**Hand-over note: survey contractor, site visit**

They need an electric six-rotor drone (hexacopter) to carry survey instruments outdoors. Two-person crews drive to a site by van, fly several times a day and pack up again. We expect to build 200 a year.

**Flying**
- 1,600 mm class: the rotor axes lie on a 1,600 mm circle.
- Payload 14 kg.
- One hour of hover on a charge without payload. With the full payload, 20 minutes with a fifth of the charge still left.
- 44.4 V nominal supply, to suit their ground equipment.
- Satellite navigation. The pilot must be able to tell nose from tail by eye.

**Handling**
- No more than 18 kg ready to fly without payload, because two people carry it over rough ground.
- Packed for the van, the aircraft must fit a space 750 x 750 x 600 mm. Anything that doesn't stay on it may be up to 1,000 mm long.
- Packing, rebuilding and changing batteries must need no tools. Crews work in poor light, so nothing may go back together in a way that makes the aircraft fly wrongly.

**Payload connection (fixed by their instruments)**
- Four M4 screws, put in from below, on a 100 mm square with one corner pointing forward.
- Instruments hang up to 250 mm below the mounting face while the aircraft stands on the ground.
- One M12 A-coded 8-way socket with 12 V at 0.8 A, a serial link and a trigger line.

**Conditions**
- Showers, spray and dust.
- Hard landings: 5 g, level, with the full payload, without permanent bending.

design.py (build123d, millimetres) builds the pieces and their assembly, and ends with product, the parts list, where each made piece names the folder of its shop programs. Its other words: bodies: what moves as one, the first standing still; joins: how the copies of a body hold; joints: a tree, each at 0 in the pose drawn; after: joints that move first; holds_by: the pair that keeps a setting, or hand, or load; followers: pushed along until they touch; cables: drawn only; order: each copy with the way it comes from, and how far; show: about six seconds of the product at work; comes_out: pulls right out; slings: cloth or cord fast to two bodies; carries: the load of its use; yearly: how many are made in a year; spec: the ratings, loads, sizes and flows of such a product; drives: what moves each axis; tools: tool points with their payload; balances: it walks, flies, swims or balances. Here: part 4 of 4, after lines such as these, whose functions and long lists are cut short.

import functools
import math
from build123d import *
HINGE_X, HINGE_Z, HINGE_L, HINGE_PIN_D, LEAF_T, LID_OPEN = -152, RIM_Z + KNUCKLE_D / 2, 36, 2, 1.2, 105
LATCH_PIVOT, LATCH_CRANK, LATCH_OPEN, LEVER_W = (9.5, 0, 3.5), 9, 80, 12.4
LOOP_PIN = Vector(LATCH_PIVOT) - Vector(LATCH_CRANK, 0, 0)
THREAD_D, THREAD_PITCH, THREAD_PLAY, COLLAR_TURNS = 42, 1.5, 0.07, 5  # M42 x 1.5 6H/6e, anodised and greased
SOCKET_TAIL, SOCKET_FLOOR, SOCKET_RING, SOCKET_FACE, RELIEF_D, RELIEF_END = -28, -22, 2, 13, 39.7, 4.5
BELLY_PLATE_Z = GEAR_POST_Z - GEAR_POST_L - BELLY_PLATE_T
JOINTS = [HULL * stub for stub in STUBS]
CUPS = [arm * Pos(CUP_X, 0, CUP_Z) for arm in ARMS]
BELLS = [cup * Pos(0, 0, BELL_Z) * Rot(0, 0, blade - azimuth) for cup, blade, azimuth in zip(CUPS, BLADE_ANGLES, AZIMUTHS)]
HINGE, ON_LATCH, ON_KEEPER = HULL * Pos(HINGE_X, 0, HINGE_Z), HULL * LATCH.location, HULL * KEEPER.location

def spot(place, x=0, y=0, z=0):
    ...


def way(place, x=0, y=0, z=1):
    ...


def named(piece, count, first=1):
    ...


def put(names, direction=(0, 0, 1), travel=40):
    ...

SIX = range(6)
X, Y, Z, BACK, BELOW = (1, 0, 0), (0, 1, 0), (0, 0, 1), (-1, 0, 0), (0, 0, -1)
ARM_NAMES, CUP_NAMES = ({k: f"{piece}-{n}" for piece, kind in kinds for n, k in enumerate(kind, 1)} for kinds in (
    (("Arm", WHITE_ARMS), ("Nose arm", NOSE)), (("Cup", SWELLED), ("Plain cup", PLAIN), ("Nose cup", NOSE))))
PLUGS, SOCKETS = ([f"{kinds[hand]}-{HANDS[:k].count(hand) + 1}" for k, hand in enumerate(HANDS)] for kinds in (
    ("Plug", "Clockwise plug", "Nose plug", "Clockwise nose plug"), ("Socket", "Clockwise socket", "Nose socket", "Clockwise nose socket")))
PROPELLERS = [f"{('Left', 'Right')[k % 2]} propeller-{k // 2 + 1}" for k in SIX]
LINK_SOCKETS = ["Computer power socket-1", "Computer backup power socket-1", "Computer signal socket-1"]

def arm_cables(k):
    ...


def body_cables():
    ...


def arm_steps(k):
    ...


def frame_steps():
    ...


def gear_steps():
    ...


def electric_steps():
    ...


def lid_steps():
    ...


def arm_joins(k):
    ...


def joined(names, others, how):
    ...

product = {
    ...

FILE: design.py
    # "glue" is structural epoxy on aluminium and laminate, cured in jigs that hold the motor seats level; elastic polyurethane on the nylon, after a primer, which also seals the stubs;
    #   retaining compound on stator and magnet rotor; and adhesive tape on gasket, outlet filter, dampers, fuse holder, radios and clip
    # "press" on a plug is the grip of its sprung contacts; the keys, the lower bearing's outer ring and the motor shaft go in with retaining compound as well
    # "tie" on a battery strap is its buckle and hook-and-loop closure
    "joins": [
        *[join for k in SIX for join in arm_joins(k)],
        *joined(["Floor plate-1", "Nut plate-1", "Lid gasket-1"], "Body-1", "glue"),
        *joined(named("Floor nut", 4) + named("Board standoff", 4) + named("Floor stud", 12), "Floor plate-1", "press"),
        *joined(named("Ledge nut", 10), "Deck ledge-1", "press"), *joined(named("Pack stop", 4), "Deck-1", "glue"),
        *joined(named("Payload nut", 4), "Belly plate-1", "press"),
        *joined([*named("Feed terminal", 2), *LINK_SOCKETS, *named("Fan socket", 2), "Payload outlet-1"], "Power board-1", "solder"),
        ["Payload lead plug-1", "Payload outlet-1", "press"],
        *joined([*named("Damper", 4), "Main fuse-1", "Outlet filter-1"], "Floor plate-1", "glue"), *joined(named("Damper", 4), "Flight computer-1", "glue"),
        *joined(["Telemetry radio-1", "Control receiver-1"], ["Wall bracket-3", "Wall bracket-5"], "glue"),
        *joined(named("Battery plug", 2) + named("Thermistor plug", 2), named("Battery inlet", 2) + named("Battery", 2), "press"),
        *[[strap, held, "tie"] for strap in named("Battery strap", 2) for held in ("Deck-1", *named("Battery", 2))],
        *joined(["Lid ring-1", "Antenna cradle-1", "Lead clip-1"], "Lid-1", "glue"), ["Satellite receiver-1", "Antenna cradle-1", "glue"],
        ["Hinge pin-1", "Fixed hinge leaf-1", "press"], ["Lid stay-1", "Lid ring-1", "tie"],
        *joined(named("Leg saddle", 2) * 2 + named("Leg cap", 4), [f"Leg arch-{n}" for n in (1, 1, 2, 2) * 2], "clamp"),
        *joined(named("Tee", 4), named("Leg arch", 2) * 2, "glue"),
        *joined(named("Front sleeve", 2) + named("Rear sleeve", 2), named("Skid", 2) * 2, "press"),
        *joined(named("End plug", 4), [f"Skid-{n}" for n in (1, 1, 2, 2)], "press"),
    ],
    "joints": [
        *[{"name": f"rotor {k + 1}", "type": "hinge", "on": "frame", "moves": f"rotor {k + 1}", "at": spot(BELLS[k]), "axis": list(Z)} for k in SIX],
        *[{"name": f"collar {k + 1}", "type": "screw", "on": "frame", "moves": f"collar {k + 1}", "at": spot(JOINTS[k], z=SOCKET_FACE), "axis": way(JOINTS[k]),
           "pitch": THREAD_PITCH, "range": [0, 360 * COLLAR_TURNS], "comes_out": True, "holds_by": [f"Collar seal-{k + 1}", PLUGS[k]]} for k in SIX],
        {"name": "latch", "type": "hinge", "on": "frame", "moves": "latch", "at": spot(ON_LATCH, *LATCH_PIVOT), "axis": way(ON_LATCH, *Y), "range": [0, LATCH_OPEN],
         "holds_by": ["Latch loop-1", "Latch keeper-1"]},
        {"name": "latch loop", "type": "hinge", "on": "latch", "moves": "latch loop", "at": spot(ON_LATCH, *LOOP_PIN), "axis": way(ON_LATCH, 0, -1, 0), "range": [0, 180]},
        {"name": "lid", "type": "hinge", "on": "frame", "moves": "lid", "at": spot(HINGE), "axis": [0, -1, 0], "range": [0, LID_OPEN],
         "after": {"latch": LATCH_OPEN}, "holds_by": "hand"},
    ],
    # The loop lies on keeper, lid or shoulder by its weight; with the lever open, a finger lifts it over the hook
    "followers": [{"joint": "latch loop", "between": ["Latch loop-1", "Latch keeper-1", "Lid-1", "Body-1"], "toward": -1}],
    "slings": [["Lid stay-1", "frame", "lid"]],
    "drives": [{"joint": f"rotor {k + 1}", "by": [f"Stator-{k + 1}", f"Magnet rotor-{k + 1}"], "rated": 1.9, "peak": 3.7, "speed": 3720 * 6, "brake": False} for k in SIX],
    "tools": [{"on": "Belly plate-1", "at": [0, 0, BELLY_PLATE_Z], "payload_kg": 14}],
    "balances": True,
    # Rails. 44.4 V (50.4 V full), 82 A in a loaded hover and 210 A briefly: two packs in series, through the two inlets and 8 AWG leads with ring lugs to the power board.
    #   The main fuse lies in the link between the packs, under the deck, and carries that peak for over a minute; it guards only that feed.
    #   Each arm has a 50 A fuse on the board, which opens long before the main fuse, and each converter a 2 A fuse.
    #   5 V 1 A, twice: two converters, each with its own lead to one of the flight computer's two power inputs. The computer feeds the radios and the satellite receiver.
    #   Each lead takes 0.9 A at most, on two 1 A contacts a pole; the main one has six ways, with current and voltage, and the backup four.
    #   12 V 1 A: a converter for the two fans, each by its own lead, and for a payload (0.8 A), by an XT30 lead to the sealed socket under the body,
    #   where the computer's serial and trigger lines end as well.
    # Each motor: three phase leads with a sealed plug from its speed controller, which is set to turn it at 3720 rpm at most, and to take 35 A at most through two moulded-in 14 AWG leads from an XT60 outlet of the board,
    #   and its throttle through a signal pair from the computer by way of the board. Both pass the connector in the arm's coupling. It senses the rotor from the windings; there is no brake.
    # Sensors: gyroscopes, accelerometers and barometer in the computer; current and voltage on the board, by the computer's power lead;
    #   each pack's thermistor, the satellite receiver and the radios by their own leads. The computer warns at 50 C in a pack, and lands at 60 C.
    # Stop: the arming button, or the remote's motor cut, takes all six throttle signals away, and a speed controller without its signal stops its motor;
    #   pulling either battery plug cuts every rail.
    "cables": [*[lead for k in SIX for lead in arm_cables(k)], *body_cables()],
    # The lid goes on open, and the stay's eyelet under its screw; a speed controller's leads are drawn through its arm and crimped into the plug insert;
    #   each arm is drawn home by turning its collar
    "order": [
        *frame_steps(), *gear_steps(), *electric_steps(), *lid_steps(), *[step for k in SIX for step in arm_steps(k)],
        put(named("Centring bush", 6)), put(PROPELLERS), put(named("Propeller cap", 6)), put(named("Propeller screw", 24))],
    "show": [
        {"move": {"latch": LATCH_OPEN}, "seconds": 0.3}, {"move": {"lid": LID_OPEN}, "seconds": 0.8}, {"move": {"lid": 0}, "seconds": 0.7}, {"move": {"latch": 0}, "seconds": 0.3},
        *[{"move": {f"rotor {k + 1}": 360 * turns * (-1) ** k for k in SIX}, "seconds": seconds, "steady": True} for turns, seconds in ((1, 1.2), (7, 3))]],
    "carries": [{"on": ["Belly plate-1"], "newtons": 140}],
    "spec": {
        "grams": 13400,
        "volts": 44.4, "watts": 1470, "run_hours": 1,  # hovering without a payload, at the 15.8 kg that it weighs in metal and nylon with its cables
        "use": "outdoor", "rpm": 2860,  # hovering with the full payload, on 3.6 kW for 25 minutes, or 20 with a reserve
        "loads": [{"on": CUP_NAMES[1], "newtons": 100, "way": list(Z), "at": spot(CUPS[1])}],  # one rotor at the full thrust for which the parts are sized; the speed limit keeps it to 82
    },
}
